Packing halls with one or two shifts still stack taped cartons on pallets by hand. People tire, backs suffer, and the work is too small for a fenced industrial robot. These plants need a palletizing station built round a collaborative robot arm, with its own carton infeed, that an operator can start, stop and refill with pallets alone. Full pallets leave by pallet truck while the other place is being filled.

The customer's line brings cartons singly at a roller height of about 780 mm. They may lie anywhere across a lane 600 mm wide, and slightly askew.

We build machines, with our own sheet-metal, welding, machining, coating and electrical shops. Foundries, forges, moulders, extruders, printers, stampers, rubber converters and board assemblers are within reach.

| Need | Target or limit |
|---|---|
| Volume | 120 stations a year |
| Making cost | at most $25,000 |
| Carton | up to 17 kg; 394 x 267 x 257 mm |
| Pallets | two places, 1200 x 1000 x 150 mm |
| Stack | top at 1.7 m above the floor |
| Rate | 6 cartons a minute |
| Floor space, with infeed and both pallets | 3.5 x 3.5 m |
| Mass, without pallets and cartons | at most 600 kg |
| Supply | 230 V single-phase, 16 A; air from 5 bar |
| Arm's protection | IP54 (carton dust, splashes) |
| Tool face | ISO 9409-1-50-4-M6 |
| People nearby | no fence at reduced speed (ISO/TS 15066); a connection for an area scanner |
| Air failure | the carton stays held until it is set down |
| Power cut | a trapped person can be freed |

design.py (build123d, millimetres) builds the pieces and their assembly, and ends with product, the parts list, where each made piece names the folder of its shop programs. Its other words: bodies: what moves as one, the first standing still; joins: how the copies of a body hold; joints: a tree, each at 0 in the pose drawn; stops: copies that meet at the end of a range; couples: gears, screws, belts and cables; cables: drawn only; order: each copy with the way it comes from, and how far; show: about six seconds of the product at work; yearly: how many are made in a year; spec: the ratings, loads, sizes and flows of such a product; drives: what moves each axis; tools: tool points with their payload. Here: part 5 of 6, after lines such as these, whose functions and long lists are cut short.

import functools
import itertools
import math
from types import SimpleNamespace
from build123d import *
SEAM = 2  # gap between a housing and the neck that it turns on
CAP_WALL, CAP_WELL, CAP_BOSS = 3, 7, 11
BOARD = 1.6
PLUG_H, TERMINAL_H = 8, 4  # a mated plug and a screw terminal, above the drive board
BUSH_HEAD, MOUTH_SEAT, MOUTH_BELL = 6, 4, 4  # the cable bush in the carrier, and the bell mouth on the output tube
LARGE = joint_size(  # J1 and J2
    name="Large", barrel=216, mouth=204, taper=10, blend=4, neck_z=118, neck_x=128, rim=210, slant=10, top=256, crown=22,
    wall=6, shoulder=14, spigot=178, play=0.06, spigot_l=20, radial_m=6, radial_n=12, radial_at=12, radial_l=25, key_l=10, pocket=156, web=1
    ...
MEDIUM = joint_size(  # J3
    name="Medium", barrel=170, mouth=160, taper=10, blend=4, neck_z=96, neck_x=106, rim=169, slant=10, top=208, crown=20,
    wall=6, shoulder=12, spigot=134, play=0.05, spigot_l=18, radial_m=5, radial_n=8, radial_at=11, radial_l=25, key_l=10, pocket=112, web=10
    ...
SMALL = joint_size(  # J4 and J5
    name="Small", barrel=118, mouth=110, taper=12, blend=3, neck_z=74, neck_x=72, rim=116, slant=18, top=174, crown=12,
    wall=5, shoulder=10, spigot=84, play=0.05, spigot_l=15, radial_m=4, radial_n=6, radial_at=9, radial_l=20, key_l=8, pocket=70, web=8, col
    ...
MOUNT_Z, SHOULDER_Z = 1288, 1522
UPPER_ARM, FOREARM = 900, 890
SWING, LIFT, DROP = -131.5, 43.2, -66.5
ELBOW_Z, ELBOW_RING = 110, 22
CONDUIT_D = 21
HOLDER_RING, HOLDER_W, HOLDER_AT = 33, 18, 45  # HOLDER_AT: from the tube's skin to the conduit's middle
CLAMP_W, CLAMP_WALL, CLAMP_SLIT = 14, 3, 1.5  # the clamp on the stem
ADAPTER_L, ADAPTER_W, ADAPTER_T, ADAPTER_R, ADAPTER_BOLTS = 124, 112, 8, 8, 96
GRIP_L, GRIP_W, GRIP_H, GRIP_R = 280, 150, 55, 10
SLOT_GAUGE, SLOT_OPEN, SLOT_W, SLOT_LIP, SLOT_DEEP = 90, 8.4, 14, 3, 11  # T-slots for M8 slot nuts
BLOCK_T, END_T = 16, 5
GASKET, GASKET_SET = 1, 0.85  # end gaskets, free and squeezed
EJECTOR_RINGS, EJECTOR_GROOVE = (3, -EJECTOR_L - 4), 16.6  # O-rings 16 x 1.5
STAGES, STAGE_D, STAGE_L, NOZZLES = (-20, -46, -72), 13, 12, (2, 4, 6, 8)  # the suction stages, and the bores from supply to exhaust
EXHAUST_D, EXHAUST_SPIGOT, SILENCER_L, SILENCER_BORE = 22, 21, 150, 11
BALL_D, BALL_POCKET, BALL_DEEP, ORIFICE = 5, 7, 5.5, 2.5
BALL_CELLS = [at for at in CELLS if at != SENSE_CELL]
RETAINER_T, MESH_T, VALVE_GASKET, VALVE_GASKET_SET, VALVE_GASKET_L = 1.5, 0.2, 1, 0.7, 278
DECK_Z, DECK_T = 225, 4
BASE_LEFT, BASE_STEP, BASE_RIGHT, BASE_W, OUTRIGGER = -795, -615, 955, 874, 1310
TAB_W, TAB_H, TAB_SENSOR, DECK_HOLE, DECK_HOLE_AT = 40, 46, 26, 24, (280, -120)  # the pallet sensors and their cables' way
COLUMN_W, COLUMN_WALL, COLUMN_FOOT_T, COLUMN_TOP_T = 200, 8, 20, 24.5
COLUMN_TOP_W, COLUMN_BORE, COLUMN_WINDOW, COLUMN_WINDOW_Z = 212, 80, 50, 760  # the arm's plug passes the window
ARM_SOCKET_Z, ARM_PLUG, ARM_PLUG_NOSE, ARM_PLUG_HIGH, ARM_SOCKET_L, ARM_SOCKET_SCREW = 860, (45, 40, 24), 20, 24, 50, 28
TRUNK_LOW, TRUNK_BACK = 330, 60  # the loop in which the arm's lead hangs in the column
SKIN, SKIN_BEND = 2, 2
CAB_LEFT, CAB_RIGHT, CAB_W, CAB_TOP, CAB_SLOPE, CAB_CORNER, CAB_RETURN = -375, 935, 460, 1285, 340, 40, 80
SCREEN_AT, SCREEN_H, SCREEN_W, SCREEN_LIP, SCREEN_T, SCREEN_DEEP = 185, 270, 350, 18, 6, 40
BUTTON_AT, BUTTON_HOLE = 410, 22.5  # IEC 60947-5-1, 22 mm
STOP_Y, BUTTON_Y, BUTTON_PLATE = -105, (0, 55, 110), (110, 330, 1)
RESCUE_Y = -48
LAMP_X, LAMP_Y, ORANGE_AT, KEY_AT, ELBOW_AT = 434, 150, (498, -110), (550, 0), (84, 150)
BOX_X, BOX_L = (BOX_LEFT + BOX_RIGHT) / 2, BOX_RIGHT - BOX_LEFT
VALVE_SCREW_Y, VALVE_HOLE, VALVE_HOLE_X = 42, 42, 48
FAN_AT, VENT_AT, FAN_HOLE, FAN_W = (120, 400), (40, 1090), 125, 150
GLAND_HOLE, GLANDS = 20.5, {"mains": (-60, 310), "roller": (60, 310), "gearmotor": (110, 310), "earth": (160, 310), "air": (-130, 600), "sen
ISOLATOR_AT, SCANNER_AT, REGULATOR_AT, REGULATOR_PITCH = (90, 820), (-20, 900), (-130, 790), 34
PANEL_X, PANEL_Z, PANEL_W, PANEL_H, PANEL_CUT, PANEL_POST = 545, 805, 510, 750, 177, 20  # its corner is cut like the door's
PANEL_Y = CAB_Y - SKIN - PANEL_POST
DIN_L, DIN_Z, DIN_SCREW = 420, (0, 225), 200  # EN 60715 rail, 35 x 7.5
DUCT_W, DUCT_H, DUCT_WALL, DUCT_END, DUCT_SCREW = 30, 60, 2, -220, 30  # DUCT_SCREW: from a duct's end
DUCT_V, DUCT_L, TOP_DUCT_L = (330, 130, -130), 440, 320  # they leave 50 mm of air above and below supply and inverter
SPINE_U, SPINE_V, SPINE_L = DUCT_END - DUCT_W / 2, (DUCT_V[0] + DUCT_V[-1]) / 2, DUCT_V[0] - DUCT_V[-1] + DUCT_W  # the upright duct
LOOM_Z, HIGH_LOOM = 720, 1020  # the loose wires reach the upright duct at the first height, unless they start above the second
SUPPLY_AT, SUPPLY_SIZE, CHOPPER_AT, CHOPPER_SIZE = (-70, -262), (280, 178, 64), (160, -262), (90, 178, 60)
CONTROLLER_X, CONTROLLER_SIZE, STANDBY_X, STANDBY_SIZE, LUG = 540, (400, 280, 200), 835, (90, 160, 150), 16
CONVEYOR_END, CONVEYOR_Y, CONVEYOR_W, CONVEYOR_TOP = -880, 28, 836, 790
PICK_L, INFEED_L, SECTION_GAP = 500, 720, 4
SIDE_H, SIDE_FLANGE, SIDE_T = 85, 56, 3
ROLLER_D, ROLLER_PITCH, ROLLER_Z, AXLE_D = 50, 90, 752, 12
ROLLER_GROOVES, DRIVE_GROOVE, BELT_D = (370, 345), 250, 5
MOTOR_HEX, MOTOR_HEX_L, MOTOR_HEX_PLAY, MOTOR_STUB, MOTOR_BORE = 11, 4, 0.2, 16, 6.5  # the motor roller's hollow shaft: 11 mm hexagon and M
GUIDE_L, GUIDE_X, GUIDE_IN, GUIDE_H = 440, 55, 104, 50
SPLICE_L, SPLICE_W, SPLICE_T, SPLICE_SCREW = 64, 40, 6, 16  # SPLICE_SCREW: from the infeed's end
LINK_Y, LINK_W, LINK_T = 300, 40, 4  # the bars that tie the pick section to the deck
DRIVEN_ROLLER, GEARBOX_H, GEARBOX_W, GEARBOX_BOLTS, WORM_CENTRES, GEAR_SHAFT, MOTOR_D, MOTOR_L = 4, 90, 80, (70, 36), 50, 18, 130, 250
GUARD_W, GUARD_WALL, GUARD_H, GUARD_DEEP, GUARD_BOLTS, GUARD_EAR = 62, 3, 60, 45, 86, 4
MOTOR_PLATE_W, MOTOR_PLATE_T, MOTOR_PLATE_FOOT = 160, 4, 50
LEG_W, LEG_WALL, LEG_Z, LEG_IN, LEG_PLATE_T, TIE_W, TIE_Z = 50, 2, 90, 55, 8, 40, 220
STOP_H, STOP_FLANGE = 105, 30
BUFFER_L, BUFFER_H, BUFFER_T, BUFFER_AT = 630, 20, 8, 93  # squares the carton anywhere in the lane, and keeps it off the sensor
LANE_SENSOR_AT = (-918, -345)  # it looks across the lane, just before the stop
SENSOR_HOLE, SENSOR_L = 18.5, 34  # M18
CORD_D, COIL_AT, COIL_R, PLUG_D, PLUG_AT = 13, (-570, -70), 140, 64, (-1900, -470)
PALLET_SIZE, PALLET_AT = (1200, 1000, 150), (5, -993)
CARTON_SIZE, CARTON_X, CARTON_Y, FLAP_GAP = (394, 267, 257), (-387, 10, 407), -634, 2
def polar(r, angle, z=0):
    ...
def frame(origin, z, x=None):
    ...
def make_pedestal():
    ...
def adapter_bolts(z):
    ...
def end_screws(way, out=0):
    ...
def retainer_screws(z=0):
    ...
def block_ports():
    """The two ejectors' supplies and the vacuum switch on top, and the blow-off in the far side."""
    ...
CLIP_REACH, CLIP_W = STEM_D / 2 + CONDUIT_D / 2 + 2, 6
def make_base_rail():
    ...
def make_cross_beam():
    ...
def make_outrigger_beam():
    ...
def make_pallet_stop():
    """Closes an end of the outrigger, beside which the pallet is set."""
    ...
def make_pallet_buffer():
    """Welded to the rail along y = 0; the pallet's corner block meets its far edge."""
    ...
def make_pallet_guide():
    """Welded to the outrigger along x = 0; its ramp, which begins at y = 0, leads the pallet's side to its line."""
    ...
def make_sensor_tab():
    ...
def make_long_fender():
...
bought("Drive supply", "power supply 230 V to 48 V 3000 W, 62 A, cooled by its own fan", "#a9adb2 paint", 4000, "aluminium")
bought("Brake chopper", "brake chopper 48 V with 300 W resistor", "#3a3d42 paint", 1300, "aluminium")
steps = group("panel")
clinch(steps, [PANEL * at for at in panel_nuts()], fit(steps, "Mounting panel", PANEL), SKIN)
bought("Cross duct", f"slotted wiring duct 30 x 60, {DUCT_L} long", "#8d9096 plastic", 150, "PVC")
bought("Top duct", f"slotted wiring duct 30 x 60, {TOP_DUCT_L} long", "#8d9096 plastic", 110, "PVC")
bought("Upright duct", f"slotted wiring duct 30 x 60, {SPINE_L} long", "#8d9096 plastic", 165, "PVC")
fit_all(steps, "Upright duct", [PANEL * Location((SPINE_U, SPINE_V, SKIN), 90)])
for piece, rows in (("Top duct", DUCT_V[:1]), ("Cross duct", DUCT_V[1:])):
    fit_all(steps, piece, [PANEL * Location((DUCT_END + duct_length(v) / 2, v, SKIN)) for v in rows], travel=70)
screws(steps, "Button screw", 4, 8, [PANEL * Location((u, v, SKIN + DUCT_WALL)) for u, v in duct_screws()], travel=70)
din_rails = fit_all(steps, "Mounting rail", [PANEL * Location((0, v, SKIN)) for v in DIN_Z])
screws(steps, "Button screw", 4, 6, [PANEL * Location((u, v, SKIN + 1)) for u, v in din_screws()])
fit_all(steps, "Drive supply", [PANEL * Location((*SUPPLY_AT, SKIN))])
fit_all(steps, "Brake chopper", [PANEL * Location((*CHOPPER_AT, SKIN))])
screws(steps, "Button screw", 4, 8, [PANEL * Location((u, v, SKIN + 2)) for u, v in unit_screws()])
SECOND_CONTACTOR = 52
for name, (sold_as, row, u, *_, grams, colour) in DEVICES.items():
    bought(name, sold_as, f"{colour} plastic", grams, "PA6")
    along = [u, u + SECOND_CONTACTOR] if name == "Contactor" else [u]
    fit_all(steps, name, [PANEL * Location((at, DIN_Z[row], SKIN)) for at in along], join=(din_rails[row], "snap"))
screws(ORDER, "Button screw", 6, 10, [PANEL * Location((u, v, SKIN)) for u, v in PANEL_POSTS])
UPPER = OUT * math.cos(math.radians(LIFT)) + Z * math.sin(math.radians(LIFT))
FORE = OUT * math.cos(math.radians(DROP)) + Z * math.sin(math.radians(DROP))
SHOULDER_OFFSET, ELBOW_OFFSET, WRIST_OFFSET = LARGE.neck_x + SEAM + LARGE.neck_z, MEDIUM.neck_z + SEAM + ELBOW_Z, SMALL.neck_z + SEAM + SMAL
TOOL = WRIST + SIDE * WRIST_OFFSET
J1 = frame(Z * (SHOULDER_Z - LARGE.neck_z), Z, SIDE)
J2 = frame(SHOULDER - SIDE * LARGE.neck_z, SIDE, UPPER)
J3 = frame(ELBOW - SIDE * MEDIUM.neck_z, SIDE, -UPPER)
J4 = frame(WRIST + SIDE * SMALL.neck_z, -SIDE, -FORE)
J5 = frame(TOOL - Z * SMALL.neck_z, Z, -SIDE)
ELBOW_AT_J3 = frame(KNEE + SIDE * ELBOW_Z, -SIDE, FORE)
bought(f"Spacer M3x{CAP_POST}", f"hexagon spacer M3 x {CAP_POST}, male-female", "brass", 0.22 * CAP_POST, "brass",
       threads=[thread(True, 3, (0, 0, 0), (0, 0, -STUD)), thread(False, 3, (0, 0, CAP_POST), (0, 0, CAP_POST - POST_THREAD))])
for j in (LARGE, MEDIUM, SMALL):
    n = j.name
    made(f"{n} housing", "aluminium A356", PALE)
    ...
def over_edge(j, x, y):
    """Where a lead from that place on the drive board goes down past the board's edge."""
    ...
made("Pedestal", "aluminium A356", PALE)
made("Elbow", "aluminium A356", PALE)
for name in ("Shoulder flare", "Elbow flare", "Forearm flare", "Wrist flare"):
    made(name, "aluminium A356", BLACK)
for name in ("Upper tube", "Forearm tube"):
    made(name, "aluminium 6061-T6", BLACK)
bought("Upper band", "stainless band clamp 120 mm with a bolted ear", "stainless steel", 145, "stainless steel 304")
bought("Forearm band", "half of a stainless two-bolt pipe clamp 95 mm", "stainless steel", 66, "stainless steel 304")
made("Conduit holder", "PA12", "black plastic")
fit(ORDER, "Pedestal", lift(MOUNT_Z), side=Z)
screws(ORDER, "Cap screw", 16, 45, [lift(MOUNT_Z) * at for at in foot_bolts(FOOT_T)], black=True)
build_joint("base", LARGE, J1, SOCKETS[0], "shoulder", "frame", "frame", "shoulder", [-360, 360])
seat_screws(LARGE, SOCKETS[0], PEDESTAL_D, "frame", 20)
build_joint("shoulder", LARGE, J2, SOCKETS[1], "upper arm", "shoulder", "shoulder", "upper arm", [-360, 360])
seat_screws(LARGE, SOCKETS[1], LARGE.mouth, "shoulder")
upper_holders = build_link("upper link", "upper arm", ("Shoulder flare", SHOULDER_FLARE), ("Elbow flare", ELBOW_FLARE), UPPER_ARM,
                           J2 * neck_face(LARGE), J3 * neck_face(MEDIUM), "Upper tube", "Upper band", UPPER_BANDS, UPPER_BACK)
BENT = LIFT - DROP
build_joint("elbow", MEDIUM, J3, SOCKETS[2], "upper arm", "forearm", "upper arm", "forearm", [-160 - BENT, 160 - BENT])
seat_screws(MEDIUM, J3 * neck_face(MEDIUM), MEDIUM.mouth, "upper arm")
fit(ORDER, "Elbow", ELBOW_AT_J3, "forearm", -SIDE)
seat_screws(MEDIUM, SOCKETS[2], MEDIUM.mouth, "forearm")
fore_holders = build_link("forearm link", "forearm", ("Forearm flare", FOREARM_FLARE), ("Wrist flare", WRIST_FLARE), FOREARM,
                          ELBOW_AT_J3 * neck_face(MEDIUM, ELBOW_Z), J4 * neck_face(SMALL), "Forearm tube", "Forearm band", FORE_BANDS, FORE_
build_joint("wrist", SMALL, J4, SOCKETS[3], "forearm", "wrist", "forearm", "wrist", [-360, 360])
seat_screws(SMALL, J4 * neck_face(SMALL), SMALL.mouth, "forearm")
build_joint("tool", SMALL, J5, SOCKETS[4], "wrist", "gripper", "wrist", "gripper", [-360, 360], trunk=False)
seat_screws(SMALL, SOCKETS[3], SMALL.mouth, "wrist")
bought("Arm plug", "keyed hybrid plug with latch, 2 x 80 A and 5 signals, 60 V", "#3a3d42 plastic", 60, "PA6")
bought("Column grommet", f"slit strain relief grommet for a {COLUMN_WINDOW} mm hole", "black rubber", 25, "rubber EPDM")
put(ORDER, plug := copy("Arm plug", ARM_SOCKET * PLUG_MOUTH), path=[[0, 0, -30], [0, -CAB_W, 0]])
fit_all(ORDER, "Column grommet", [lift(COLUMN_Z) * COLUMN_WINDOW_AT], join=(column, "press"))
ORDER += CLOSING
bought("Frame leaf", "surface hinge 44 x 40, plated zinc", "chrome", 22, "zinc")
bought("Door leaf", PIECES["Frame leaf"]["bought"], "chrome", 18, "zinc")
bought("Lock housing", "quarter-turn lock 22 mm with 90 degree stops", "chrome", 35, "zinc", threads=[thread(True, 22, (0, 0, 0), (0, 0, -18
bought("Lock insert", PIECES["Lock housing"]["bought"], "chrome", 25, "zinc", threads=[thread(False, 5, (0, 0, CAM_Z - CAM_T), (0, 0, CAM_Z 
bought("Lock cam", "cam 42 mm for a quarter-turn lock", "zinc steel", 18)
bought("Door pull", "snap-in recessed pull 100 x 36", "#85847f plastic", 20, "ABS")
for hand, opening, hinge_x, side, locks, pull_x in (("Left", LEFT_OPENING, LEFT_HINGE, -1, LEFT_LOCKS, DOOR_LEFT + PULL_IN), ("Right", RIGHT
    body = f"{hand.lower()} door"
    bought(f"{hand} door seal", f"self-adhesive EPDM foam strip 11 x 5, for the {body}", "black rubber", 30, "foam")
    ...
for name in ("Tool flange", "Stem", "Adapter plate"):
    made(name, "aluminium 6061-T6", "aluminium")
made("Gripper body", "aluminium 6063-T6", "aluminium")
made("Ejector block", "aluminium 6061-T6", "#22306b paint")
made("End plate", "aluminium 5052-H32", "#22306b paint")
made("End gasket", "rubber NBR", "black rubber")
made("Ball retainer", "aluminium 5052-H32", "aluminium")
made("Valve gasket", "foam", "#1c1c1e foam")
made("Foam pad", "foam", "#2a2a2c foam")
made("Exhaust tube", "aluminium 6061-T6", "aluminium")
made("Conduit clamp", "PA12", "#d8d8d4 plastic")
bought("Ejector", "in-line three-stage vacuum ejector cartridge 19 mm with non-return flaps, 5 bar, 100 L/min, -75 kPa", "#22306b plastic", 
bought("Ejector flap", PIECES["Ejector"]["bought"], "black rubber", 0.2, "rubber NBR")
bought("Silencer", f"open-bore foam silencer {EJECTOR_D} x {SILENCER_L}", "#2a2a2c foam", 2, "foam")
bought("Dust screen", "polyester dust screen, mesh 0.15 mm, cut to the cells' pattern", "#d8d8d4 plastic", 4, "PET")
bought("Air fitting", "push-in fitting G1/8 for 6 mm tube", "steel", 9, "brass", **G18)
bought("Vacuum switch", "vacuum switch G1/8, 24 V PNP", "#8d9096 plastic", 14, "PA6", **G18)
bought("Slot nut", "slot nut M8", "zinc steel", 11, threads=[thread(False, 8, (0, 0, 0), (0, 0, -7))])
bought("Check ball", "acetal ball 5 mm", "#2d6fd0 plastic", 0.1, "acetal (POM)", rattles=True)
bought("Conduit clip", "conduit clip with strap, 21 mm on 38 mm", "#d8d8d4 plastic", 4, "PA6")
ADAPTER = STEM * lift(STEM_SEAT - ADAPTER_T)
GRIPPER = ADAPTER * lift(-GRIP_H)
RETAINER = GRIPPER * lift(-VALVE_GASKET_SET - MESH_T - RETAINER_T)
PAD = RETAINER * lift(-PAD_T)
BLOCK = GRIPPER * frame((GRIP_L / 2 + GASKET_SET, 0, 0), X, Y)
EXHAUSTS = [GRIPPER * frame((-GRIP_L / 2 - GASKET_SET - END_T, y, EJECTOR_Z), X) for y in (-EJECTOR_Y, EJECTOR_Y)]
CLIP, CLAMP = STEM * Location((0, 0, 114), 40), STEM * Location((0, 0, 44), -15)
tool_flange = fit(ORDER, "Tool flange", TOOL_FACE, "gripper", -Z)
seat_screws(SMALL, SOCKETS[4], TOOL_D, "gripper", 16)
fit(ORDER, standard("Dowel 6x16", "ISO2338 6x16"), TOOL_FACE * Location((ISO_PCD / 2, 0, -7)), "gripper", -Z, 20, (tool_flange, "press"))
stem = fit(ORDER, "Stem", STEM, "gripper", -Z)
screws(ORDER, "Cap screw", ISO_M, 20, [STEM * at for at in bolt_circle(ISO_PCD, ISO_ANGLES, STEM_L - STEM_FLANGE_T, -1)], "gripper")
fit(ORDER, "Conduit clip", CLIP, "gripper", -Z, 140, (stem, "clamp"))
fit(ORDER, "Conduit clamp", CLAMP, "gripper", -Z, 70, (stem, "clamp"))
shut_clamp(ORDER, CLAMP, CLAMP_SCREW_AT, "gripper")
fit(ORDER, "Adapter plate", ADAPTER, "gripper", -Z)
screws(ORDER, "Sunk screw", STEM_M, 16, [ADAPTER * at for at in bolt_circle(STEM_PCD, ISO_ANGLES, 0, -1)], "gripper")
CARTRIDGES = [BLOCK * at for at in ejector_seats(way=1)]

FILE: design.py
for k, at in enumerate(CARTRIDGES, 1):
    steps = group(f"ejector {k}")
    put(steps, [copy("Ejector", at, "gripper")] + [copy("Ejector flap", at * lift(z), "gripper") for z in STAGES])
    for z, side in zip(EJECTOR_RINGS, (X, -X)):
        fit(steps, standard("Ejector ring", "ORING 16x1.5"), at * lift(z), "gripper", side, 12)
steps = group("ejector set")
end_plate = fit(steps, "End plate", GRIPPER * frame((-GRIP_L / 2 - GASKET_SET, 0, 0), -X, -Y), "gripper")
for k, at in enumerate(EXHAUSTS, 1):
    exhaust = fit(steps, "Exhaust tube", at, "gripper", X, 20, (end_plate, "glue"))
    fit(steps, "Silencer", at, "gripper", -X, SILENCER_L + 10, (exhaust, "press"))
    put(steps, f"@ejector {k}", X, 20)
steps = group("vacuum gripper")
fit(steps, "Gripper body", GRIPPER, "gripper")
for at in adapter_bolts(GRIP_H - SLOT_LIP):
    fit(steps, "Slot nut", GRIPPER * at, "gripper", X * (1 if at.position.X > 0 else -1), 120)
fit(steps, "Valve gasket", GRIPPER * lift(-VALVE_GASKET_SET), "gripper", -Z)
put(steps, [copy("Check ball", GRIPPER * Location((x, y, BALL_D / 2 - VALVE_GASKET_SET)), "gripper") for x, y in BALL_CELLS], -Z, 10)
fit(steps, "Dust screen", RETAINER * lift(RETAINER_T), "gripper", -Z)
retainer = fit(steps, "Ball retainer", RETAINER, "gripper", -Z)
screws(steps, "Button screw", 3, 8, [RETAINER * at for at in retainer_screws()], "gripper")
foam = fit(steps, "Foam pad", PAD, "gripper", -Z, join=(retainer, "glue"))  # self-adhesive: it peels off when it is worn
for k in (1, -1):
    fit(steps, "End gasket", GRIPPER * frame((k * GRIP_L / 2, 0, 0), X * k, Y * k), "gripper", X * k)
put(steps, "@ejector set", -X, GRIP_L + 20)
screws(steps, "Button screw", 4, 16, [GRIPPER * at for at in end_screws(-1, GASKET_SET + END_T)], "gripper")
fit(steps, "Ejector block", BLOCK, "gripper", X)
screws(steps, "Button screw", 4, 25, [GRIPPER * at for at in end_screws(1, GASKET_SET + BLOCK_T)], "gripper")
*FEEDS, SWITCH_PORT, BLOW_OFF = (BLOCK * at for at in block_ports())
fit_all(steps, "Air fitting", [*FEEDS, BLOW_OFF], "gripper")
fit_all(steps, "Vacuum switch", [SWITCH_PORT], "gripper")
put(ORDER, "@vacuum gripper", -Z)
screws(ORDER, "Button screw", 8, 18, [ADAPTER * at for at in adapter_bolts(ADAPTER_T)], "gripper")

# ---------------------------------------------------------------- conveyor: a pick section and an infeed section, TIG welded
for name in ("Pick side", "Motor side", "Infeed side", "Conveyor leg", "Conveyor tie", "Conveyor stretcher", "Leg plate", "Carton stop", "Side guide", "Belt cover", "Lane tab", "Splice plate", "Base link",
             "Motor plate"):
    made(name, "stainless steel 304", "stainless steel")
AXLE_THREADS = [thread(False, 6, (0, 0, k * AXLE_L / 2), (0, 0, k * (AXLE_L / 2 - AXLE_THREAD))) for k in (-1, 1)]
MOTOR_THREADS = [thread(True, AXLE_D, (0, 0, -AXLE_L / 2 - MOTOR_HEX_L), (0, 0, MOTOR_END), 1), AXLE_THREADS[1]]
for kind, sold_as, grams in (("Idler", "conveyor roller 50 x 830 with two grooves", 1500), ("Driven", "conveyor roller 50 x 830 with three grooves", 1500),
                             ("Motor", "motor roller 50 x 830, 24 V 50 W, with built-in driver and hollow 11 mm hexagon shaft", 2400)):
    bought(f"{kind} roller", sold_as, "stainless steel", grams)
    bought(f"{kind} axle", sold_as, "steel", 700, threads=MOTOR_THREADS if kind == "Motor" else AXLE_THREADS)
bought("Gearmotor", "three-phase motor 230 V 180 W with worm gearbox 7.5:1", "#8d9096 paint", 7200, "aluminium",
       threads=[thread(False, 6, at.position, spot(at, z=-GEARBOX_THREAD)) for at in gearbox_bolts(0) + guard_bolts()])
bought("Gearmotor shaft", PIECES["Gearmotor"]["bought"], "steel", 800)
bought("Drive pulley", "round belt pulley 50 mm, bore 18 with keyway", "aluminium", 85, "aluminium")
made("Pulley guard", "PA12", "black plastic")
bought("Stop buffer", "self-adhesive rubber buffer strip 20 x 8", "black rubber", 118, "rubber EPDM")
bought("Round belt", "round belt 5 x 290, stretched to 321", "#2d6fd0 plastic", 8, "TPU")
bought("Conveyor foot", "levelling foot 80 mm, M12 x 90", "chrome", 190, threads=[thread(True, 12, (0, 0, 31), (0, 0, 115))])
for name, sold_as in (("Carton sensor", "photoelectric sensor M18, 24 V PNP"), ("Lane sensor", "laser distance sensor M18, 30 to 800 mm, class 1, 24 V, 0 to 10 V out")):
    bought(name, sold_as, "#3a3d42 plastic", 25, "PA6", threads=[thread(True, 18, (0, 0, 0), (0, 0, -SENSOR_L), 1)])


def belt_drive(steps, place, driver, follower):
    """A round belt between two wheels (joint, copy)."""
    put(steps, belt := copy("Round belt", place), in_place="wound")  # endless: it is stretched over the rollers' ends before their screws go in
    COUPLES.append({"follows": follower[0], "drive": driver[0], "between": [follower[1], driver[1]], "belt": belt})


for section, length, middle in (("pick", PICK_L, CONVEYOR_END - PICK_L / 2), ("infeed", INFEED_L, CONVEYOR_END - PICK_L - SECTION_GAP - INFEED_L / 2)):
    at = Location((middle, CONVEYOR_Y, 0))
    steps = group(f"{section} conveyor")
    sides, legs, ties = [], {}, {}
    for a in (-1, 1):
        x = a * (length / 2 - LEG_IN)
        ties[middle + x] = tie = fit(steps, "Conveyor tie", at * frame((x, LEG_W / 2 - LEG_Y, TIE_Z), Y, X), side=Z)
        for b in (-1, 1):
            legs[a, b] = fit(steps, "Conveyor leg", at * Location((x, b * LEG_Y, LEG_Z)), side=Y * b, join=(tie, "weld"))
            fit(steps, "Leg plate", at * Location((x, b * LEG_Y, LEG_Z - LEG_PLATE_T)), side=-Z, join=(legs[a, b], "weld"))
    for b in (-1, 1):
        sides.append(fit(steps, "Motor side" if (section, b) == ("pick", 1) else f"{section.title()} side", at * Location((0, b * CONVEYOR_W / 2, SIDE_Z), 90 + 90 * b), side=Z))
        weld(sides[-1], legs[-1, b], legs[1, b])
    if section == "pick":
        STOP = at * frame((length / 2, 0, SIDE_Z + STOP_H / 2), X, Y)
        weld(stop := fit(steps, "Carton stop", STOP, side=X), *sides)
        weld(cover := fit(steps, "Belt cover", at * Location((0, -CONVEYOR_W / 2, CONVEYOR_TOP)), side=Z), sides[0], stop)
        fit(steps, "Lane tab", tab := frame((*LANE_SENSOR_AT, CONVEYOR_TOP + SIDE_T), Y, X), side=Z, join=(cover, "weld"))
        in_panel(steps, "Lane sensor", LANE_SENSOR := tab * Location((0, -TAB_SENSOR, SIDE_T)), 18, SIDE_T)
        SPLICES = [at * Location((-(length + SECTION_GAP) / 2, b * LEG_Y, SIDE_Z + SIDE_T)) for b in (-1, 1)]
        for splice, side in zip(SPLICES, sides):
            fit(steps, "Splice plate", splice, side=-X, join=(side, "weld"))
        for _, y in link_bolts():
            fit(steps, "Base link", Location((LINK_START, y, DECK_Z)), side=X, join=(tie, "weld"))
        fit_all(steps, "Stop buffer", [STOP * Location((BUFFER_AT, SENSOR_AT[1], 0)) * FLIP], join=(stop, "glue"))
        in_panel(steps, "Carton sensor", STOP * Location((*SENSOR_AT, 0)) * FLIP, 18, SIDE_T)
    else:
        fit(steps, "Side guide", at * Location((GUIDE_X, -CONVEYOR_W / 2, CONVEYOR_TOP)), side=Z, join=(sides[0], "weld"))
        for b in (-1, 1):
            weld(fit(steps, "Conveyor stretcher", at * frame((-STRETCHER_L / 2, b * LEG_Y, TIE_Z), X, Y), side=Y * b), legs[-1, b], legs[1, b])
        GEARMOTOR = at * frame((roller_places(length)[DRIVEN_ROLLER], -GEARBOX_FACE, ROLLER_Z - ROLLER_PITCH), -Y, X)
        fit(steps, "Motor plate", GEARMOTOR, side=-Z, join=(sides[0], "weld"))
        put(steps, unit := [copy("Gearmotor", GEARMOTOR), copy("Gearmotor shaft", GEARMOTOR, "gearmotor")], Y, 100)
        screws(steps, "Cap screw", 6, 12, [GEARMOTOR * p for p in gearbox_bolts(MOTOR_PLATE_T)])
        pulley = fit(steps, "Drive pulley", GEARMOTOR, "gearmotor", Y, 40, (unit[1], "press"))
        JOINTS.append({"name": "gearmotor", "type": "hinge", "on": "frame", "moves": "gearmotor", "at": list(spot(GEARMOTOR, z=-GEARBOX_W / 2)), "axis": list(Y)})
        DRIVES.append({"joint": "gearmotor", "by": unit, "rated": 7.5, "peak": 15, "speed": 1100})
    earth_point(steps, Location((max(ties), GLANDS["earth"][0] + 30 * (section == "infeed"), TIE_Z + TIE_W / 2)), tie, stud="Stainless earth stud")
    for x in ties if section == "pick" else [max(ties)]:
        fit_all(steps, "Cable clip", [Location((x, GLANDS["gearmotor"][0], TIE_Z + TIE_W / 2))], join=(ties[x], "glue"))
    feet = [at * Location((a * (length / 2 - LEG_IN), b * LEG_Y, 0)) for a, b in legs]
    fit_all(steps, standard("Nut M12", "ISO4032 M12"), [foot * lift(LEG_Z - LEG_PLATE_T) * FLIP for foot in feet])
    put(steps, [copy("Conveyor foot", foot) for foot in feet], -Z, 120)
    wheels, (driven, driven_kind) = [], (0, "Motor") if section == "pick" else (DRIVEN_ROLLER, "Driven")
    flow = -1 if section == "pick" else 1  # the rollers slide in under cover and guide from the open end
    for k, x in list(enumerate(roller_places(length)))[::flow]:
        kind, body, centre = driven_kind if k == driven else "Idler", f"{section} roller {k + 1}", at * frame((x, 0, ROLLER_Z), -Y, X)
        put(steps, unit := [copy(f"{kind} axle", centre), copy(f"{kind} roller", centre, body)], X * flow, length)
        screws(steps, "Button screw", 6, 16, [at * frame((x, b * CONVEYOR_W / 2, ROLLER_Z), Y * b) for b in (-1, 1)[:1 + (kind != "Motor")]], black=True)
        JOINTS.append({"name": body, "type": "hinge", "on": "frame", "moves": body, "at": list(centre.position), "axis": list(Y)})
        wheels.append((body, unit[1]))
        if len(wheels) > 1:
            later = max(k, k - flow)
            belt_drive(steps, centre * Location((ROLLER_PITCH * (later - k - 1), 0, ROLLER_GROOVES[later % 2])), *wheels[-2:][::flow if later > driven else -flow])
        if kind == "Motor":
            DRIVES.append({"joint": body, "by": unit, "rated": 1.6, "peak": 4, "speed": 900})
            MOTOR_ROLLER = at * frame((x, CONVEYOR_W / 2, ROLLER_Z), Y)
            fit_all(steps, standard("Washer M12", "ISO7089 M12"), [MOTOR_ROLLER])
            fit_all(steps, standard("Thin nut M12x1", "ISO4035 M12x1"), [MOTOR_ROLLER * lift(AXLE_WASHER_T)])
    if section == "infeed":
        belt_drive(steps, GEARMOTOR * Location((0, 0, PULLEY_Z), 90), ("gearmotor", pulley), wheels[driven])
        fit(steps, "Pulley guard", GEARMOTOR * GUARD, side=Y)
        screws(steps, "Cap screw", 6, 12, [GEARMOTOR * p for p in guard_bolts(GUARD_EAR)])
    put(ORDER, f"@{section} conveyor", -X, 200)
screws(ORDER, "Button screw", 6, 12, [Location((x, y, DECK_Z + LINK_T)) for x, y in link_bolts()])
screws(ORDER, "Button screw", 6, 10, [at * SPLICE_HOLE * lift(-SPLICE_T - SIDE_T) * FLIP for at in SPLICES])
bought("Mains plug", "mains plug IEC 60309, 230/400 V 16 A, five poles", "#c0281e plastic", 180, "PA6")
fit(ORDER, "Mains plug", PLUG := frame((*PLUG_AT, PLUG_D / 2), -X), side=Z)

# ---------------------------------------------------------------- pallet and cartons
bought("Pallet", "plastic pallet 1200 x 1000 x 150", "#1663b0 plastic", 14000, "HDPE", prop=True)
bought("Pallet pad", PIECES["Pallet"]["bought"], "black rubber", 20, "rubber", prop=True)
bought("Long pallet pad", PIECES["Pallet"]["bought"], "black rubber", 33, "rubber", prop=True)
bought("Carton", "taped carton 394 x 267 x 257", "#b58f5f card", 450, "card", prop=True)
PALLET = Location((*PALLET_AT, 0))
put(ORDER, [the_pallet := copy("Pallet", PALLET, "pallet")] + [copy(piece, PALLET * at, "pallet") for long, piece in enumerate(("Pallet pad", "Long pallet pad")) for at in pallet_pad_places(long)], -Y, 300)
for x in CARTON_X:
    fit(ORDER, "Carton", Location((x, CARTON_Y, PALLET_SIZE[2])), "pallet", Z, 100, (the_pallet, "rests"))
JOINTS.append({"name": "pallet", "type": "slide", "on": "frame", "moves": "pallet", "at": [*PALLET_AT, 0], "axis": list(-Y), "range": [0, 1200], "loose": True})  # a pallet truck takes it away
STOPS.append({"joint": "pallet", "at": 0, "between": [the_pallet, "Pallet buffer-1"]})
fit(ORDER, "Carton", PAD * lift(-CARTON_SIZE[2]), "gripper", -Z)

# ---------------------------------------------------------------- wiring of the arm: supply and bus go from drive to drive
# Each lead of the trunk is made up with its lugs or plugs, which pass the open bores one by one, the bus plug first. A joint is unplugged at its own drive and the next.
# A lead is gripped at one end of a hollow shaft only. Beyond the other end a loop takes the joint's turn: the base's hangs in the column, the others wind and unwind like a clock spring.
RED, BLACK_CORE, BUS, GREY_CORE, BROWN, BLUE, EARTH_CORE = "red rubber", "black rubber", "#6b3fa0 rubber", "grey rubber", "#6b4226 rubber", "#2447b0 rubber", "#8fb82a rubber"
BUS_D = 3.5


def on_drive(j, lane, d, plug, onward):
    """Where lane -1 (minus), 1 (plus) or 0 (bus) meets the drive: in that plug, or by a ring lug. Thinner cores go onward from the fused outlet, equal ones from the same screw."""
    if not lane:
        return Vector(*plug, j.z_drive + BOARD + PLUG_H)
    return Vector(*(j.drive.minus if lane < 0 else j.drive.outlet if onward and d < j.core_d else j.drive.plus), j.z_drive + BOARD + TERMINAL_H + d / 2)


def bus_arch(j):
    return min(j.z_drive + BOARD + PLUG_H + 4 * BUS_D, j.top - CAP_WALL - BUS_D / 2 - 0.3)


def lane_at(j, lane):
    """A lane's place in the hollow shaft."""
    return polar(j.lane, 180 - 120 * lane)


def by_shaft(j, at, lane, d, housing_body, output_body, onward=True):
    """From the drive through the cable bush, loose down the hollow shaft, and out of the bell mouth."""
    start, bore = on_drive(j, lane, d, j.drive.shaft_bus, onward), lane_at(j, lane)
    arch, share = (j.z_carrier + BUSH_HEAD + 3.5 * d, 0.5) if lane else (bus_arch(j), 0)
    over = start + (bore - start) * share
    return carried(housing_body, at, start, (over.X, over.Y, arch), (bore.X, bore.Y, arch)) + carried(output_body, at, (bore.X, bore.Y, j.z_tube - MOUTH_BELL))


def by_neck(j, at, lane, d, body, onward=True):
    """From the drive down between sleeve and housing, and out through the neck."""
    start = on_drive(j, lane, d, j.drive.neck_bus, onward)
    edge, low = over_edge(j, start.X, start.Y), j.neck_z + j.core_d
    over = [(edge.X, edge.Y, start.Z)] if lane else [(start.X, start.Y, bus_arch(j)), (edge.X, edge.Y, bus_arch(j))]
    return carried(body, at, start, *over, (edge.X, edge.Y, low), (j.neck_x + 8, edge.Y / 3, low))


def over_neck(j, at, lane, d, body, low, onward=True):
    """From the drive down past its edge, to that height."""
    *corners, (_, turn), _ = by_neck(j, at, lane, d, body, onward)
    return corners + [(body, turn + way(at) * (low - j.neck_z - j.core_d))]


def spiral(j, at, lane, d, body, toward, z, turns):
    """A flat spiral that lies before a joint's output flange, at the joint's height z. It begins on that side of the axis, and ends in the lane's line."""
    bend, axis, steps = 3.3 * d, way(at), 8 * turns + 1
    core, across = spot(at, *tuple(lane_at(j, lane))[:2], z), axis.cross(toward)
    through = []
    for k in range(steps + 1):
        turn = polar(1, 45 + 45 * k)
        r = 2 * bend + (d + 0.5) * (steps - k) / 8
        through.append((body, core + toward * (bend + r * turn.X) + across * (r * turn.Y), across * turn.X - toward * turn.Y))
    return through + [(body, core + across * bend, -across), (body, core + axis * bend, axis)]


def into_shaft(j, at, lane, d, housing_body, output_body):
    return by_shaft(j, at, lane, d, housing_body, output_body, False)[::-1]


def into_neck(j, at, lane, d, body):
    return by_neck(j, at, lane, d, body, False)[::-1]


# ---------------------------------------------------------------- wiring of the cabinet
def terminal(name, k, row, second=False):
    """The k-th terminal of a device on the rail, in its upper (1) or lower (-1) row."""
    _, rail, u, width, height, deep, count, *_ = DEVICES[name]
    return PANEL * Location((u + second * SECOND_CONTACTOR + width * ((k + 0.5) / count - 0.5), DIN_Z[rail] + row * 0.4 * height, SKIN + 0.7 * deep - 4))


def unit_terminal(at, size, k):
    return PANEL * Location((at[0] - size[0] / 2 + 12 + 13 * k, at[1] + size[1] / 2 - 14, SKIN + size[2]))

def controller_socket(k):
    return Location((CONTROLLER_X - 150 + 40 * k, 20 - CONTROLLER_SIZE[1] / 2, DECK_Z + CONTROLLER_SIZE[2]))


SLOTS = itertools.cycle([(aside, level) for level in range(10, 56, 7) for aside in (-8, 3, -3, 8)])  # a wire's place in the ducts


def to_duct(d, at, aside, level, *between):
    """The corners from a terminal into the ducts, the last in the upright one, and the cross duct that it takes."""
    start, y, spine = at.position, PANEL_Y - SKIN - level, PANEL_X + SPINE_U + aside
    if way(at).Y < -0.9 and abs(start.Z - PANEL_Z) < PANEL_H / 2 and not between:
        v = min(DUCT_V, key=lambda v: abs(PANEL_Z + v - start.Z))
        x, over, z = min(start.X, PANEL_X + DUCT_END + duct_length(v) - 10), min(start.Y - 4 * d - 8, PANEL_Y - DUCT_H - 3 * d - 8), PANEL_Z + v + aside
        return [start, (start.X, over, start.Z), (x, over, z), (x, y, z), (spine, y, z)], v
    corners = [start, spot(at, z=5 * d + 10), *between]
    x, last_y, z = corners[-1]
    if x > PANEL_X + PANEL_W / 2 and z > PANEL_Z:  # from the console's buttons, round the panel's edge
        low = PANEL_Z + DUCT_V[-1] + aside
        return corners + [(x, y, z), (x, y, low), (spine, y, low)], DUCT_V[-1]
    run_y = y if x < -COLUMN_W / 2 else last_y  # from the conveyor end, along the back wall
    run_z = LOOM_Z + aside if z < (HIGH_LOOM if x < -COLUMN_W / 2 else LOOM_Z) else z
    return corners + [(x, run_y, z), (x, run_y, run_z), (spine, run_y, run_z), (spine, y, run_z)], None


def ducted(d, start, end, *between):
    """The corners from one terminal, along the way given and through the ducts, to another."""
    aside, level = next(SLOTS)
    slot = aside * 3 / max(d, 3), level  # thick wires keep to the middle, for their wider bends
    (out, first), (home, last) = to_duct(d, start, *slot, *between), to_duct(d, end, *slot)
    neighbours = way(start).Y < -0.9 and abs(start.position.X - end.position.X) < 6 * d  # these are bridged, over the duct
    keep = None if first is None or first != last else 2 if neighbours else -1
    corners = [Vector(*corner) for corner in out[:keep] + home[:keep][::-1]]
    return [corner for corner, before in zip(corners, [None] + corners) if before is None or (corner - before).length > 1]


def wire(d, finish, start, end, *between):
    laid(d, finish, fixed(*ducted(d, start, end, *between)))


def behind(place, deep):
    return place * lift(-deep) * FLIP


supply, chopper = functools.partial(unit_terminal, SUPPLY_AT, SUPPLY_SIZE), functools.partial(unit_terminal, CHOPPER_AT, CHOPPER_SIZE)
strip, inputs, relay = (functools.partial(terminal, name) for name in ("Terminal strip", "Input module", "Safety relay"))
# The strip's terminals, each one conductor. The seven before them are earth; KEPT_24 is the first of four fuse terminals, bridged on their upper side.
ROLLER_FEED, ROLLER_START, MINUS, STANDBY_MINUS, CAN_H, CAN_L, STANDBY_48, SAFE_A, SAFE_B, PLUS_24, MINUS_24, KEPT_24 = range(7, 19)
BUS_CORES = (CAN_H, CAN_L, STANDBY_48, SAFE_A, SAFE_B)
MAINS_IN, ISOLATOR, EARTH_GLAND = behind(on_end(*GLANDS["mains"]), 90), behind(on_end(*ISOLATOR_AT), 56), on_end(*GLANDS["earth"])
OVER_TIES = TIE_Z + TIE_W / 2 + CLIP_HIGH


def standby(k):
    return STANDBY * Location((0, 16 * k - 70, STANDBY_SIZE[2]))


for k, finish in enumerate((BROWN, BLUE)):
    wire(4, finish, ISOLATOR * Location((7, 6 * k - 3, 0)), terminal("Breaker", k, 1))
    wire(4, finish, terminal("Breaker", k, -1), terminal("Mains filter", 3 * k, -1))
    wire(4, finish, terminal("Mains filter", k, 1), terminal("Contactor", k, 1))
    wire(4, finish, terminal("Contactor", k, -1), terminal("Contactor", k, -1, True))
    wire(4, finish, terminal("Contactor", k, 1, True), supply(k))
    wire(3, finish, terminal("Contactor", k, 1, True), terminal("Inverter", k, 1))
    wire(3, finish, terminal("Mains filter", 2 + k, 1), terminal("Control supply", k, 1))
    wire(3, finish, standby(k), terminal("Mains filter", 2 + k, 1))
earth_terminals = (strip(k, row) for k in range(ROLLER_FEED) for row in (-1, 1))
for at in (ISOLATOR * Location((-3, 7, 0)), supply(2), standby(2), terminal("Inverter", 2, 1), terminal("Control supply", 2, 1), terminal("Mains filter", 4, 1)):
    wire(4, EARTH_CORE, at, next(earth_terminals))
for body, lug in EARTH_LUGS:
    between = [] if body == "frame" else [spot(lug, z=190) + Y * 50, spot(lug, z=190) + Y * 110, spot(lug, z=60) + Y * 130]  # slack for the door's swing
    if lug.position.X < BASE_LEFT:  # the conveyor's come in by a gland
        aside = Y * math.copysign(2.2, lug.position.Y - EARTH_GLAND.position.Y - 1)
        between = [(BASE_LEFT + 60, *tuple(lug.position)[1:]), spot(EARTH_GLAND, z=90) + aside, spot(EARTH_GLAND, z=-60) + aside]
    corners = ducted(4, lug, next(earth_terminals), *between)
    laid(4, EARTH_CORE, carried(body, HERE, *corners[:2]), fixed(*corners[2:]))
wire(4, GREY_CORE, inputs(5, -1), terminal("Inverter", 0, -1))
for k, (finish, end) in enumerate(((RED, terminal("Drive fuse", 0, -1)), (BLACK_CORE, strip(MINUS, -1)))):
    wire(6, finish, supply(16 + 2 * k), chopper(2 * k))
    wire(6, finish, chopper(1 + 2 * k), end)
    wire(3, finish, terminal("Control supply", k, -1), strip((PLUS_24, MINUS_24)[k], 1))
wire(4, GREY_CORE, behind(on_back(*FAN_AT), 50), terminal("Control supply", 3, -1), (FAN_AT[0], COLUMN_W / 2 + 20, FAN_AT[1]))

# The standby supply: its battery runs while the isolator is on, and its 0 V is that of both other supplies.
wire(3, GREY_CORE, ISOLATOR * Location((-7, -5, 0)), standby(3))
wire(3, BLACK_CORE, standby(4), strip(STANDBY_MINUS, -1))
for end in (strip(MINUS, -1), strip(MINUS_24, -1)):
    wire(3, BLACK_CORE, strip(STANDBY_MINUS, 1), end)
wire(3, RED, standby(5), strip(STANDBY_48, -1))
wire(3, RED, standby(6), strip(KEPT_24, 1))
for k, at in enumerate((relay(0, 1), inputs(10, 1), controller_socket(7), behind(on_console(SCREEN_AT, 60), SCREEN_DEEP))):
    wire(5, GREY_CORE, at, strip(KEPT_24 + k, -1))
wire(3, RED, standby(7), terminal("Rescue contactor", 0, -1))
wire(3, RED, terminal("Rescue contactor", 0, 1), terminal("Drive fuse", 0, -1))
wire(4, GREY_CORE, relay(7, 1), terminal("Rescue contactor", 1, 1))

# Each safe-torque-off line gets 48 V only through its own contact of the safety relay.
for k, line in enumerate((SAFE_A, SAFE_B)):
    wire(2, RED, strip(STANDBY_48, -1), relay(3 + 2 * k, 1))
    wire(2, GREY_CORE, relay(4 + 2 * k, 1), strip(line, -1))
for k, line in enumerate((CAN_H, CAN_L)):
    wire(2, BUS, controller_socket(0) * Location((4 * k - 2, 0, 0)), strip(line, -1))
wire(5, BUS, controller_socket(1), inputs(0, -1))
wire(5, BLUE, behind(on_console(SCREEN_AT, -120), SCREEN_DEEP), controller_socket(5))
for k, at in enumerate((behind(on_console(BUTTON_AT, STOP_Y), 40), behind(on_console(BUTTON_AT, BUTTON_Y[2]), 41), controller_socket(3), behind(on_end(*SCANNER_AT), 24),
                        behind(on_console(BUTTON_AT, RESCUE_Y), 41))):
    wire(5, GREY_CORE, at, relay(k, -1))
for second in (False, True):
    wire(4, GREY_CORE, relay(1, 1), terminal("Contactor", 3, 1, second))
wire(4, GREY_CORE, relay(2, 1), inputs(6, -1))
for start, end in ((strip(PLUS_24, -1), terminal("Contactor", 2, 1)), (terminal("Contactor", 2, -1), terminal("Contactor", 2, -1, True)), (terminal("Contactor", 2, 1, True), strip(ROLLER_FEED, -1))):
    wire(3, RED, start, end)
wire(3, GREY_CORE, inputs(3, -1), strip(ROLLER_START, -1))
for k, at in enumerate([behind(on_console(BUTTON_AT, y), 41) for y in BUTTON_Y[:2]] + [behind(on_roof(*KEY_AT), 42)] + [behind(on_roof(*at), 24) for at in ((LAMP_X, -LAMP_Y), (LAMP_X, LAMP_Y), ORANGE_AT)]):
    wire(4, GREY_CORE, at, inputs(8 - k, 1))
for k, (at, clip) in enumerate(zip(PALLET_SENSORS, DECK_CLIPS)):
    under, hole = spot(clip, z=CLIP_HIGH), Vector(*DECK_HOLE_AT) + Y * (6 * k - 3)
    wire(4, GREY_CORE, behind(at, SENSOR_L), inputs(8 + k, -1), (at.position.X, under.Y, at.position.Z), (at.position.X, under.Y, under.Z), under - X * 40,
         hole + Vector(50, 0, under.Z - 20), hole + Z * (under.Z - 20), hole + Z * (DECK_Z + 60))

# From the terminals to the arm's socket; the bus cable's five cores each have a terminal and a pole of their own.
for d, finish, source, y, z in [(LARGE.core_d, RED, terminal("Drive fuse", 0, 1), 11, -4), (LARGE.core_d, BLACK_CORE, strip(MINUS, 1), -11, -4),
                                *((2, BUS, strip(core, 1), 4 * k - 8, 6) for k, core in enumerate(BUS_CORES))]:
    wire(d, finish, ARM_SOCKET * PLUG_MOUTH * Location((y, z, ARM_SOCKET_L)), source)

# The arm's trunk goes from its plug through the column's grommet, down and up again in the column, and through each joint.
for lane, finish in ((1, RED), (-1, BLACK_CORE), (0, BUS)):
    large, medium, small = (j.core_d if lane else BUS_D for j in (LARGE, MEDIUM, SMALL))
    bore, stack = spot(J1, *tuple(lane_at(LARGE, lane))[:2]), lane % 3  # stack: the spirals lie one behind the other
    plug, window = spot(ARM_SOCKET * PLUG_MOUTH, z=-ARM_PLUG[0]) + Vector(bore.X, bore.Y), COLUMN_WINDOW_Z + bore.X
    hang = fixed(plug, (plug.X, bore.Y, window), (TRUNK_BACK + bore.X, bore.Y, window), (TRUNK_BACK + bore.X, bore.Y, TRUNK_LOW), (bore.X, bore.Y, TRUNK_LOW))
    laid(large, finish, hang, into_shaft(LARGE, J1, lane, large, "shoulder", "frame"))
    cable(large, finish, *straight(large, over_neck(LARGE, J1, lane, large, "shoulder", 205)), *spiral(LARGE, J2, lane, large, "shoulder", Z, -37 - 5.5 * (2 - stack), 2),
          *straight(large, into_shaft(LARGE, J2, lane, large, "upper arm", "shoulder")))
    laid(medium, finish, by_neck(LARGE, J2, lane, medium, "upper arm"), into_neck(MEDIUM, J3, lane, medium, "upper arm"))
    cable(small, finish, *straight(small, by_neck(SMALL, J4, lane, small, "forearm", False), carried("forearm", ELBOW_AT_J3, (90, 0, ELBOW_Z + 4 * (1 - stack)))),
          *spiral(MEDIUM, J3, lane, small, "forearm", FORE, -SEAM - ELBOW_Z - 4 * (1 - stack), 2), *straight(small, by_shaft(MEDIUM, J3, lane, small, "upper arm", "forearm")[::-1]))
    cable(small, finish, *straight(small, over_neck(SMALL, J5, lane, small, "wrist", 135, False)), *spiral(SMALL, J4, lane, small, "wrist", Z, -23 - 3.2 * (2 - stack), 3),
          *straight(small, by_shaft(SMALL, J4, lane, small, "forearm", "wrist")[::-1]))

# Air: regulator, non-return valve, reservoir and valves; a tube to each ejector and one for the blow-off go into the conduit with the vacuum switch's cable
AIR_BLUE, AIR_RED, AIR_CLEAR = "#2233a8 plastic", "#e0707c plastic", "#d9c49a plastic"
VALVES, REGULATOR, AIR_GLAND = on_roof(VALVE_X, 0) * lift(SKIN), on_end(*REGULATOR_AT), on_end(*GLANDS["air"])
HOLE_X, UNDER_ROOF = BOX_X + VALVE_HOLE_X, CAB_TOP - 70


def from_valves(y, z, x):
    return fixed(spot(VALVES, 28 if z < 24 else 40, y, z), (HOLE_X + x, y, CAB_TOP + SKIN + z), (HOLE_X + x, y * 0.6, UNDER_ROOF + z - 40))


laid(8, AIR_BLUE, fixed(spot(REGULATOR, -21, 0, 30), spot(REGULATOR, -60, 0, 30), spot(AIR_GLAND, -60, 0, 100), spot(AIR_GLAND, z=100), spot(TANK_IN, z=(TANK_IN.position.Y - GLANDS["air"][0]) * math.sqrt(2)),
                        spot(TANK_IN, z=22)))
laid(8, AIR_BLUE, fixed(spot(TANK_OUT, z=8), spot(TANK_OUT, z=55), (HOLE_X + 6, 0, UNDER_ROOF - 70)), from_valves(0, 15, 6)[::-1])
wire(4, GREY_CORE, TANK_SWITCH * lift(28), inputs(0, 1))
wire(4, GREY_CORE, VALVES * frame((40, 7, 28), X), inputs(2, 1), (HOLE_X - 6, 7, UNDER_ROOF - 40))

# The conduit loops round the shoulder, follows both links in its holders, and loops round the wrist to the stem.
# Elbow, holders and clamp grip it. Each loop is longer than the taut way round the housings at any place on either pallet, with room for its bends.
CONDUIT_START, CONDUIT_OUT, CONDUIT_END = spot(ROOF_ELBOW, ELBOW_OUT - 20, 0, ELBOW_HIGH), polar(1, ELBOW_TURN), spot(CLAMP, CLIP_REACH, 0, -CLAMP_W / 2 - 4)
CONDUIT = hanging(("frame", CONDUIT_START, CONDUIT_OUT), ("frame", CONDUIT_START + CONDUIT_OUT * 25, CONDUIT_OUT),
                  ("frame", (190, 250, 1330)), ("frame", (260, 390, 1360)), ("shoulder", (345, 405, 1390)), ("shoulder", (395, 360, 1415)), ("shoulder", (380, 130, 1460)),
                  ("upper arm", (320, -40, 1540)), ("upper arm", (250, -170, 1645)),
                  *[("upper arm", at + UPPER * k * HOLDER_W, UPPER) for at in upper_holders for k in (-1, 1)],
                  ("upper arm", (-140, -570, 2150)), ("upper arm", (-225, -600, 2285)), ("forearm", (-395, -590, 2315)), ("forearm", (-485, -590, 2175)),
                  *[("forearm", at + FORE * k * HOLDER_W, FORE) for at in fore_holders for k in (-1, 1)],
                  ("forearm", (-710, -785, 1445)), ("forearm", (-770, -760, 1325)), ("wrist", (-740, -720, 1230)), ("wrist", (-660, -705, 1190)), ("wrist", (-525, -830, 1190)),
                  ("gripper", spot(CLIP, CLIP_REACH, 0, CLIP_W / 2), -Z), ("gripper", spot(CLAMP, CLIP_REACH, 0, CLAMP_W / 2), -Z), ("gripper", CONDUIT_END, -Z))
cable(CONDUIT_D, "black plastic", *CONDUIT)
for d, finish, port, end, aside, high, source in (
        (6, AIR_CLEAR, FEEDS[0], 8, Y * -4, 60, from_valves(-12, 40, 6) + fixed((HOLE_X + 6, ELBOW_AT[1] - 4, UNDER_ROOF - 8))),
        (6, AIR_BLUE, FEEDS[1], 8, Y * 4, 70, from_valves(12, 40, 6) + fixed((HOLE_X + 6, ELBOW_AT[1] + 4, UNDER_ROOF + 8))),
        (6, AIR_RED, BLOW_OFF, 8, Z * 4 - X * 4, 70, from_valves(0, 48, 14) + fixed((HOLE_X + 14, ELBOW_AT[1], UNDER_ROOF + 16))),
        (4, AIR_RED, SWITCH_PORT, 28, X * 4 - Z * 4, 80, fixed(*ducted(4, inputs(1, 1), frame((ELBOW_AT[0] + 60, ELBOW_AT[1], UNDER_ROOF - 60), X))))):
    under, out, over = Vector(*ELBOW_AT, source[-1][1].Z) + aside, CONDUIT_END + Vector(aside.X, aside.Y), spot(port, z=end + 24)
    bow = [("gripper", over + Y * 22 + Z * 24, -Z)] if port is BLOW_OFF else []
    cable(d, finish, *straight(d, source, fixed(under, (under.X, under.Y, CONDUIT_START.Z + aside.Z), CONDUIT_START + aside))[:-1], *[(body, at + aside, side) for body, at, side in CONDUIT[:-2]],
          *hanging(("gripper", out, -Z), ("gripper", out + Vector(20, 0, -20), X), ("gripper", ((out.X + over.X) / 2 + 24, (out.Y + over.Y) / 2, FEEDS[0].position.Z + high)), *bow,
                   ("gripper", over, -way(port)), ("gripper", spot(port, z=end), -way(port))))

# Mains cord: from its plug over the floor, in a coil on the deck, and in by its gland to the isolator
COIL = [("frame", Vector(*COIL_AT, DECK_Z + CORD_D / 2 + CORD_D * k / 4) + polar(COIL_R, 180 - 90 * k), polar(1, 90 - 90 * k)) for k in range(8)]
CORD_IN = spot(on_end(*GLANDS["mains"]), z=70)
cable(CORD_D, BLACK_CORE, *hanging(("frame", PLUG.position, X), ("frame", (-1600, -450, CORD_D / 2), X), ("frame", (-1280, -450, CORD_D / 2)), ("frame", (-1020, -425, CORD_D / 2)), ("frame", (-880, -440, 90)),
                                   ("frame", (-820, -400, DECK_Z + 20)), ("frame", (-755, -270, DECK_Z + LINK_T + CORD_D / 2 + 2)), ("frame", (-722, -190, DECK_Z + CORD_D / 2)), *COIL, ("frame", (-640, -110, 290)), ("frame", CORD_IN, X))[:-1],
      *straight(CORD_D, fixed(CORD_IN, spot(MAINS_IN, z=30), spot(ISOLATOR, -3, -2, 64) - Z * 440, spot(ISOLATOR, -3, -2, 64), spot(ISOLATOR, -3, -2))))

# Conveyor: the carton sensor's line crosses to the cabinet; the cables of lane sensor, motor roller and gearmotor pass under the frame
SENSOR, SENSOR_GLAND, ROLLER_GLAND, MOTOR_GLAND = STOP * Location((*SENSOR_AT, SENSOR_L)), *(on_end(*GLANDS[name]) for name in ("sensor", "roller", "gearmotor"))
wire(6, AIR_BLUE, SENSOR, inputs(1, -1), (SENSOR.position + SENSOR_GLAND.position) / 2 - Z * 5, spot(SENSOR_GLAND, z=70), spot(SENSOR_GLAND, z=-70))


def by_roller_gland(x, aside):
    y = GLANDS["roller"][0] + aside
    return (x, y, OVER_TIES), (BASE_LEFT + 60, y, OVER_TIES), spot(ROLLER_GLAND, z=90) + Y * aside, spot(ROLLER_GLAND, z=-60) + Y * aside


LANE_X, LANE_OUT, LANE_IN = LANE_SENSOR_AT[0], LANE_SENSOR_AT[1] - SENSOR_L - 27, CONVEYOR_Y - LEG_Y + LEG_W / 2 + 4
wire(4, GREY_CORE, behind(LANE_SENSOR, SENSOR_L), inputs(2, -1), (LANE_X, LANE_OUT, SIDE_Z - 20), (LANE_X + 20, LANE_OUT + 30, SIDE_Z - 40), (LANE_X + 20, LANE_IN, SIDE_Z - 60),
     (LANE_X + 20, LANE_IN, OVER_TIES), *by_roller_gland(LANE_X + 20, -3.5))
ROLLER_END = MOTOR_ROLLER * lift(MOTOR_STUB - SIDE_T)
ROLLER_X, ROLLER_OUT, _ = spot(ROLLER_END, z=40)
wire(6, BLACK_CORE, ROLLER_END, strip(ROLLER_FEED, 1), (ROLLER_X + 70, ROLLER_OUT, SIDE_Z - 30), (ROLLER_X + 90, ROLLER_OUT - 160, SIDE_Z - 60), *by_roller_gland(ROLLER_X + 90, 2.5))
wire(3, GREY_CORE, behind(ROLLER_GLAND, 20) * Location((0, 3, 0)), strip(ROLLER_START, 1))  # the start core of that cable
wire(8, BLACK_CORE, GEARMOTOR * MOTOR_TERMINAL, terminal("Inverter", 2, -1), spot(GEARMOTOR, 20, -265, 60), spot(GEARMOTOR, 160, -250, 50), (CONVEYOR_END - PICK_L - 150, GLANDS["gearmotor"][0], OVER_TIES),
     (BASE_LEFT + 60, GLANDS["gearmotor"][0], OVER_TIES), spot(MOTOR_GLAND, z=90), spot(MOTOR_GLAND, z=-60))


# ---------------------------------------------------------------- the work cycle
def pose(x, y, z):
    """Joint values that put the underside of the carton at x, y, z, with the tool plumb and the carton along x.
    The base never swings over the console, and the tool takes the nearer of the carton's two ways round."""
    aside = SHOULDER_OFFSET - ELBOW_OFFSET + WRIST_OFFSET
    reach, high = math.sqrt(x * x + y * y - aside * aside), z + CARTON_SIZE[2] + TOOL.Z - PAD.position.Z - SHOULDER_Z
    swing = (math.degrees(math.atan2(y, x) - math.atan2(aside, reach)) - SWING + 270) % 360 - 270
    bent = math.acos((reach ** 2 + high ** 2 - UPPER_ARM ** 2 - FOREARM ** 2) / (2 * UPPER_ARM * FOREARM))
    lifted = math.atan2(high, reach) + math.atan2(FOREARM * math.sin(bent), UPPER_ARM + FOREARM * math.cos(bent))
    shoulder, elbow = LIFT - math.degrees(lifted), math.degrees(bent) - BENT
    return {name: round(value, 1) for name, value in zip(("base", "shoulder", "elbow", "wrist", "tool"), (swing, shoulder, elbow, -shoulder - elbow, (90 - swing) % 180 - 90))}


PICK = (CONVEYOR_END - BUFFER_T - CARTON_SIZE[0] / 2 - 2, CONVEYOR_Y - CONVEYOR_W / 2 + GUIDE_IN + CARTON_SIZE[1] / 2, ROLLER_Z + ROLLER_D / 2 + 1)
PLACE = (CARTON_X[2], CARTON_Y - 2 * CARTON_SIZE[1] - 30, PALLET_SIZE[2] + 3)
ROLL = {"pick roller 1": 720, "gearmotor": 720}
SHOW = [{"move": move, "seconds": seconds} for move, seconds in (
    ({**pose(*PICK[:2], PICK[2] + 200), **ROLL}, 1), (pose(*PICK), 0.7), (pose(*PICK[:2], PICK[2] + 250), 1),
    (pose(*PLACE[:2], PLACE[2] + 500), 1.8), (pose(*PLACE), 1.2), (pose(*PLACE[:2], PLACE[2] + 500), 0.9),
    (dict.fromkeys(("base", "shoulder", "elbow", "wrist", "tool"), 0), 1.2))]

def copies(name, shape):
    return [shape.moved(place) for place in PLACES[name]]


if __name__ == "__main__":
    assembly = Compound(children=[
        *copies("Deck", make_deck()),  # Deck
        *copies("Outrigger beam", make_outrigger_beam()),  # Outrigger beam
        *copies("Base rail", make_base_rail()),  # Base rail
        *copies("Column seat", make_column_seat()),  # Column seat
        *copies("Cross beam", make_cross_beam()),  # Cross beam
        *copies("Pallet stop", make_pallet_stop()),  # Pallet stop
        *copies("Long fender", make_long_fender()),  # Long fender
        *copies("Short fender", make_short_fender()),  # Short fender
        *copies("Foot pad", make_foot_pad()),  # Foot pad
        *copies("Outrigger pad", make_outrigger_pad()),  # Outrigger pad
        *copies("Pallet buffer", make_pallet_buffer()),  # Pallet buffer
        *copies("Pallet guide", make_pallet_guide()),  # Pallet guide
        *copies("Sensor tab", make_sensor_tab()),  # Sensor tab
        *copies("Column foot", make_column_foot()),  # Column foot
        *copies("Column", make_column()),  # Column
        *copies("Gusset", make_gusset()),  # Gusset
        *copies("Arm plate", make_arm_plate()),  # Arm plate
        *copies("Front wall", make_front_wall()),  # Front wall
        *copies("Left reveal", make_left_reveal()),  # Left reveal
        *copies("Right reveal", make_right_reveal()),  # Right reveal
        *copies("Door stop", make_door_stop()),  # Door stop
        *copies("End wall", make_end_wall()),  # End wall
        *copies("Console wall", make_console_wall()),  # Console wall
        *copies("Back wall", make_back_wall()),  # Back wall
        *copies("Roof", make_roof()),  # Roof
        *copies("Button plate", make_button_plate()),  # Button plate
        *copies("Valve bracket", make_valve_bracket()),  # Valve bracket
        *copies("Valve cover", make_valve_cover()),  # Valve cover
        *copies("Mounting panel", make_mounting_panel()),  # Mounting panel
        *copies("Left door", make_left_door()),  # Left door
        *copies("Right door", make_right_door()),  # Right door
        *copies("Pedestal", make_pedestal()),  # Pedestal
        *copies("Large rotor shaft", make_large_rotor_shaft()),  # Large rotor shaft
        *copies("Large motor sleeve", make_large_motor_sleeve()),  # Large motor sleeve
        *copies("Large rear flange", make_large_rear_flange()),  # Large rear flange
        *copies("Large output flange", make_large_output_flange()),  # Large output flange
        *copies("Large output tube", make_large_output_tube()),  # Large output tube
        *copies("Large housing", make_large_housing()),  # Large housing
        *copies("Large drive carrier", make_large_drive_carrier()),  # Large drive carrier
        *copies("Large drive", make_large_drive()),  # Large drive
        *copies("Large cap gasket", make_large_cap_gasket()),  # Large cap gasket
        *copies("Large cap", make_large_cap()),  # Large cap
        *copies("Upper tube", make_upper_tube()),  # Upper tube
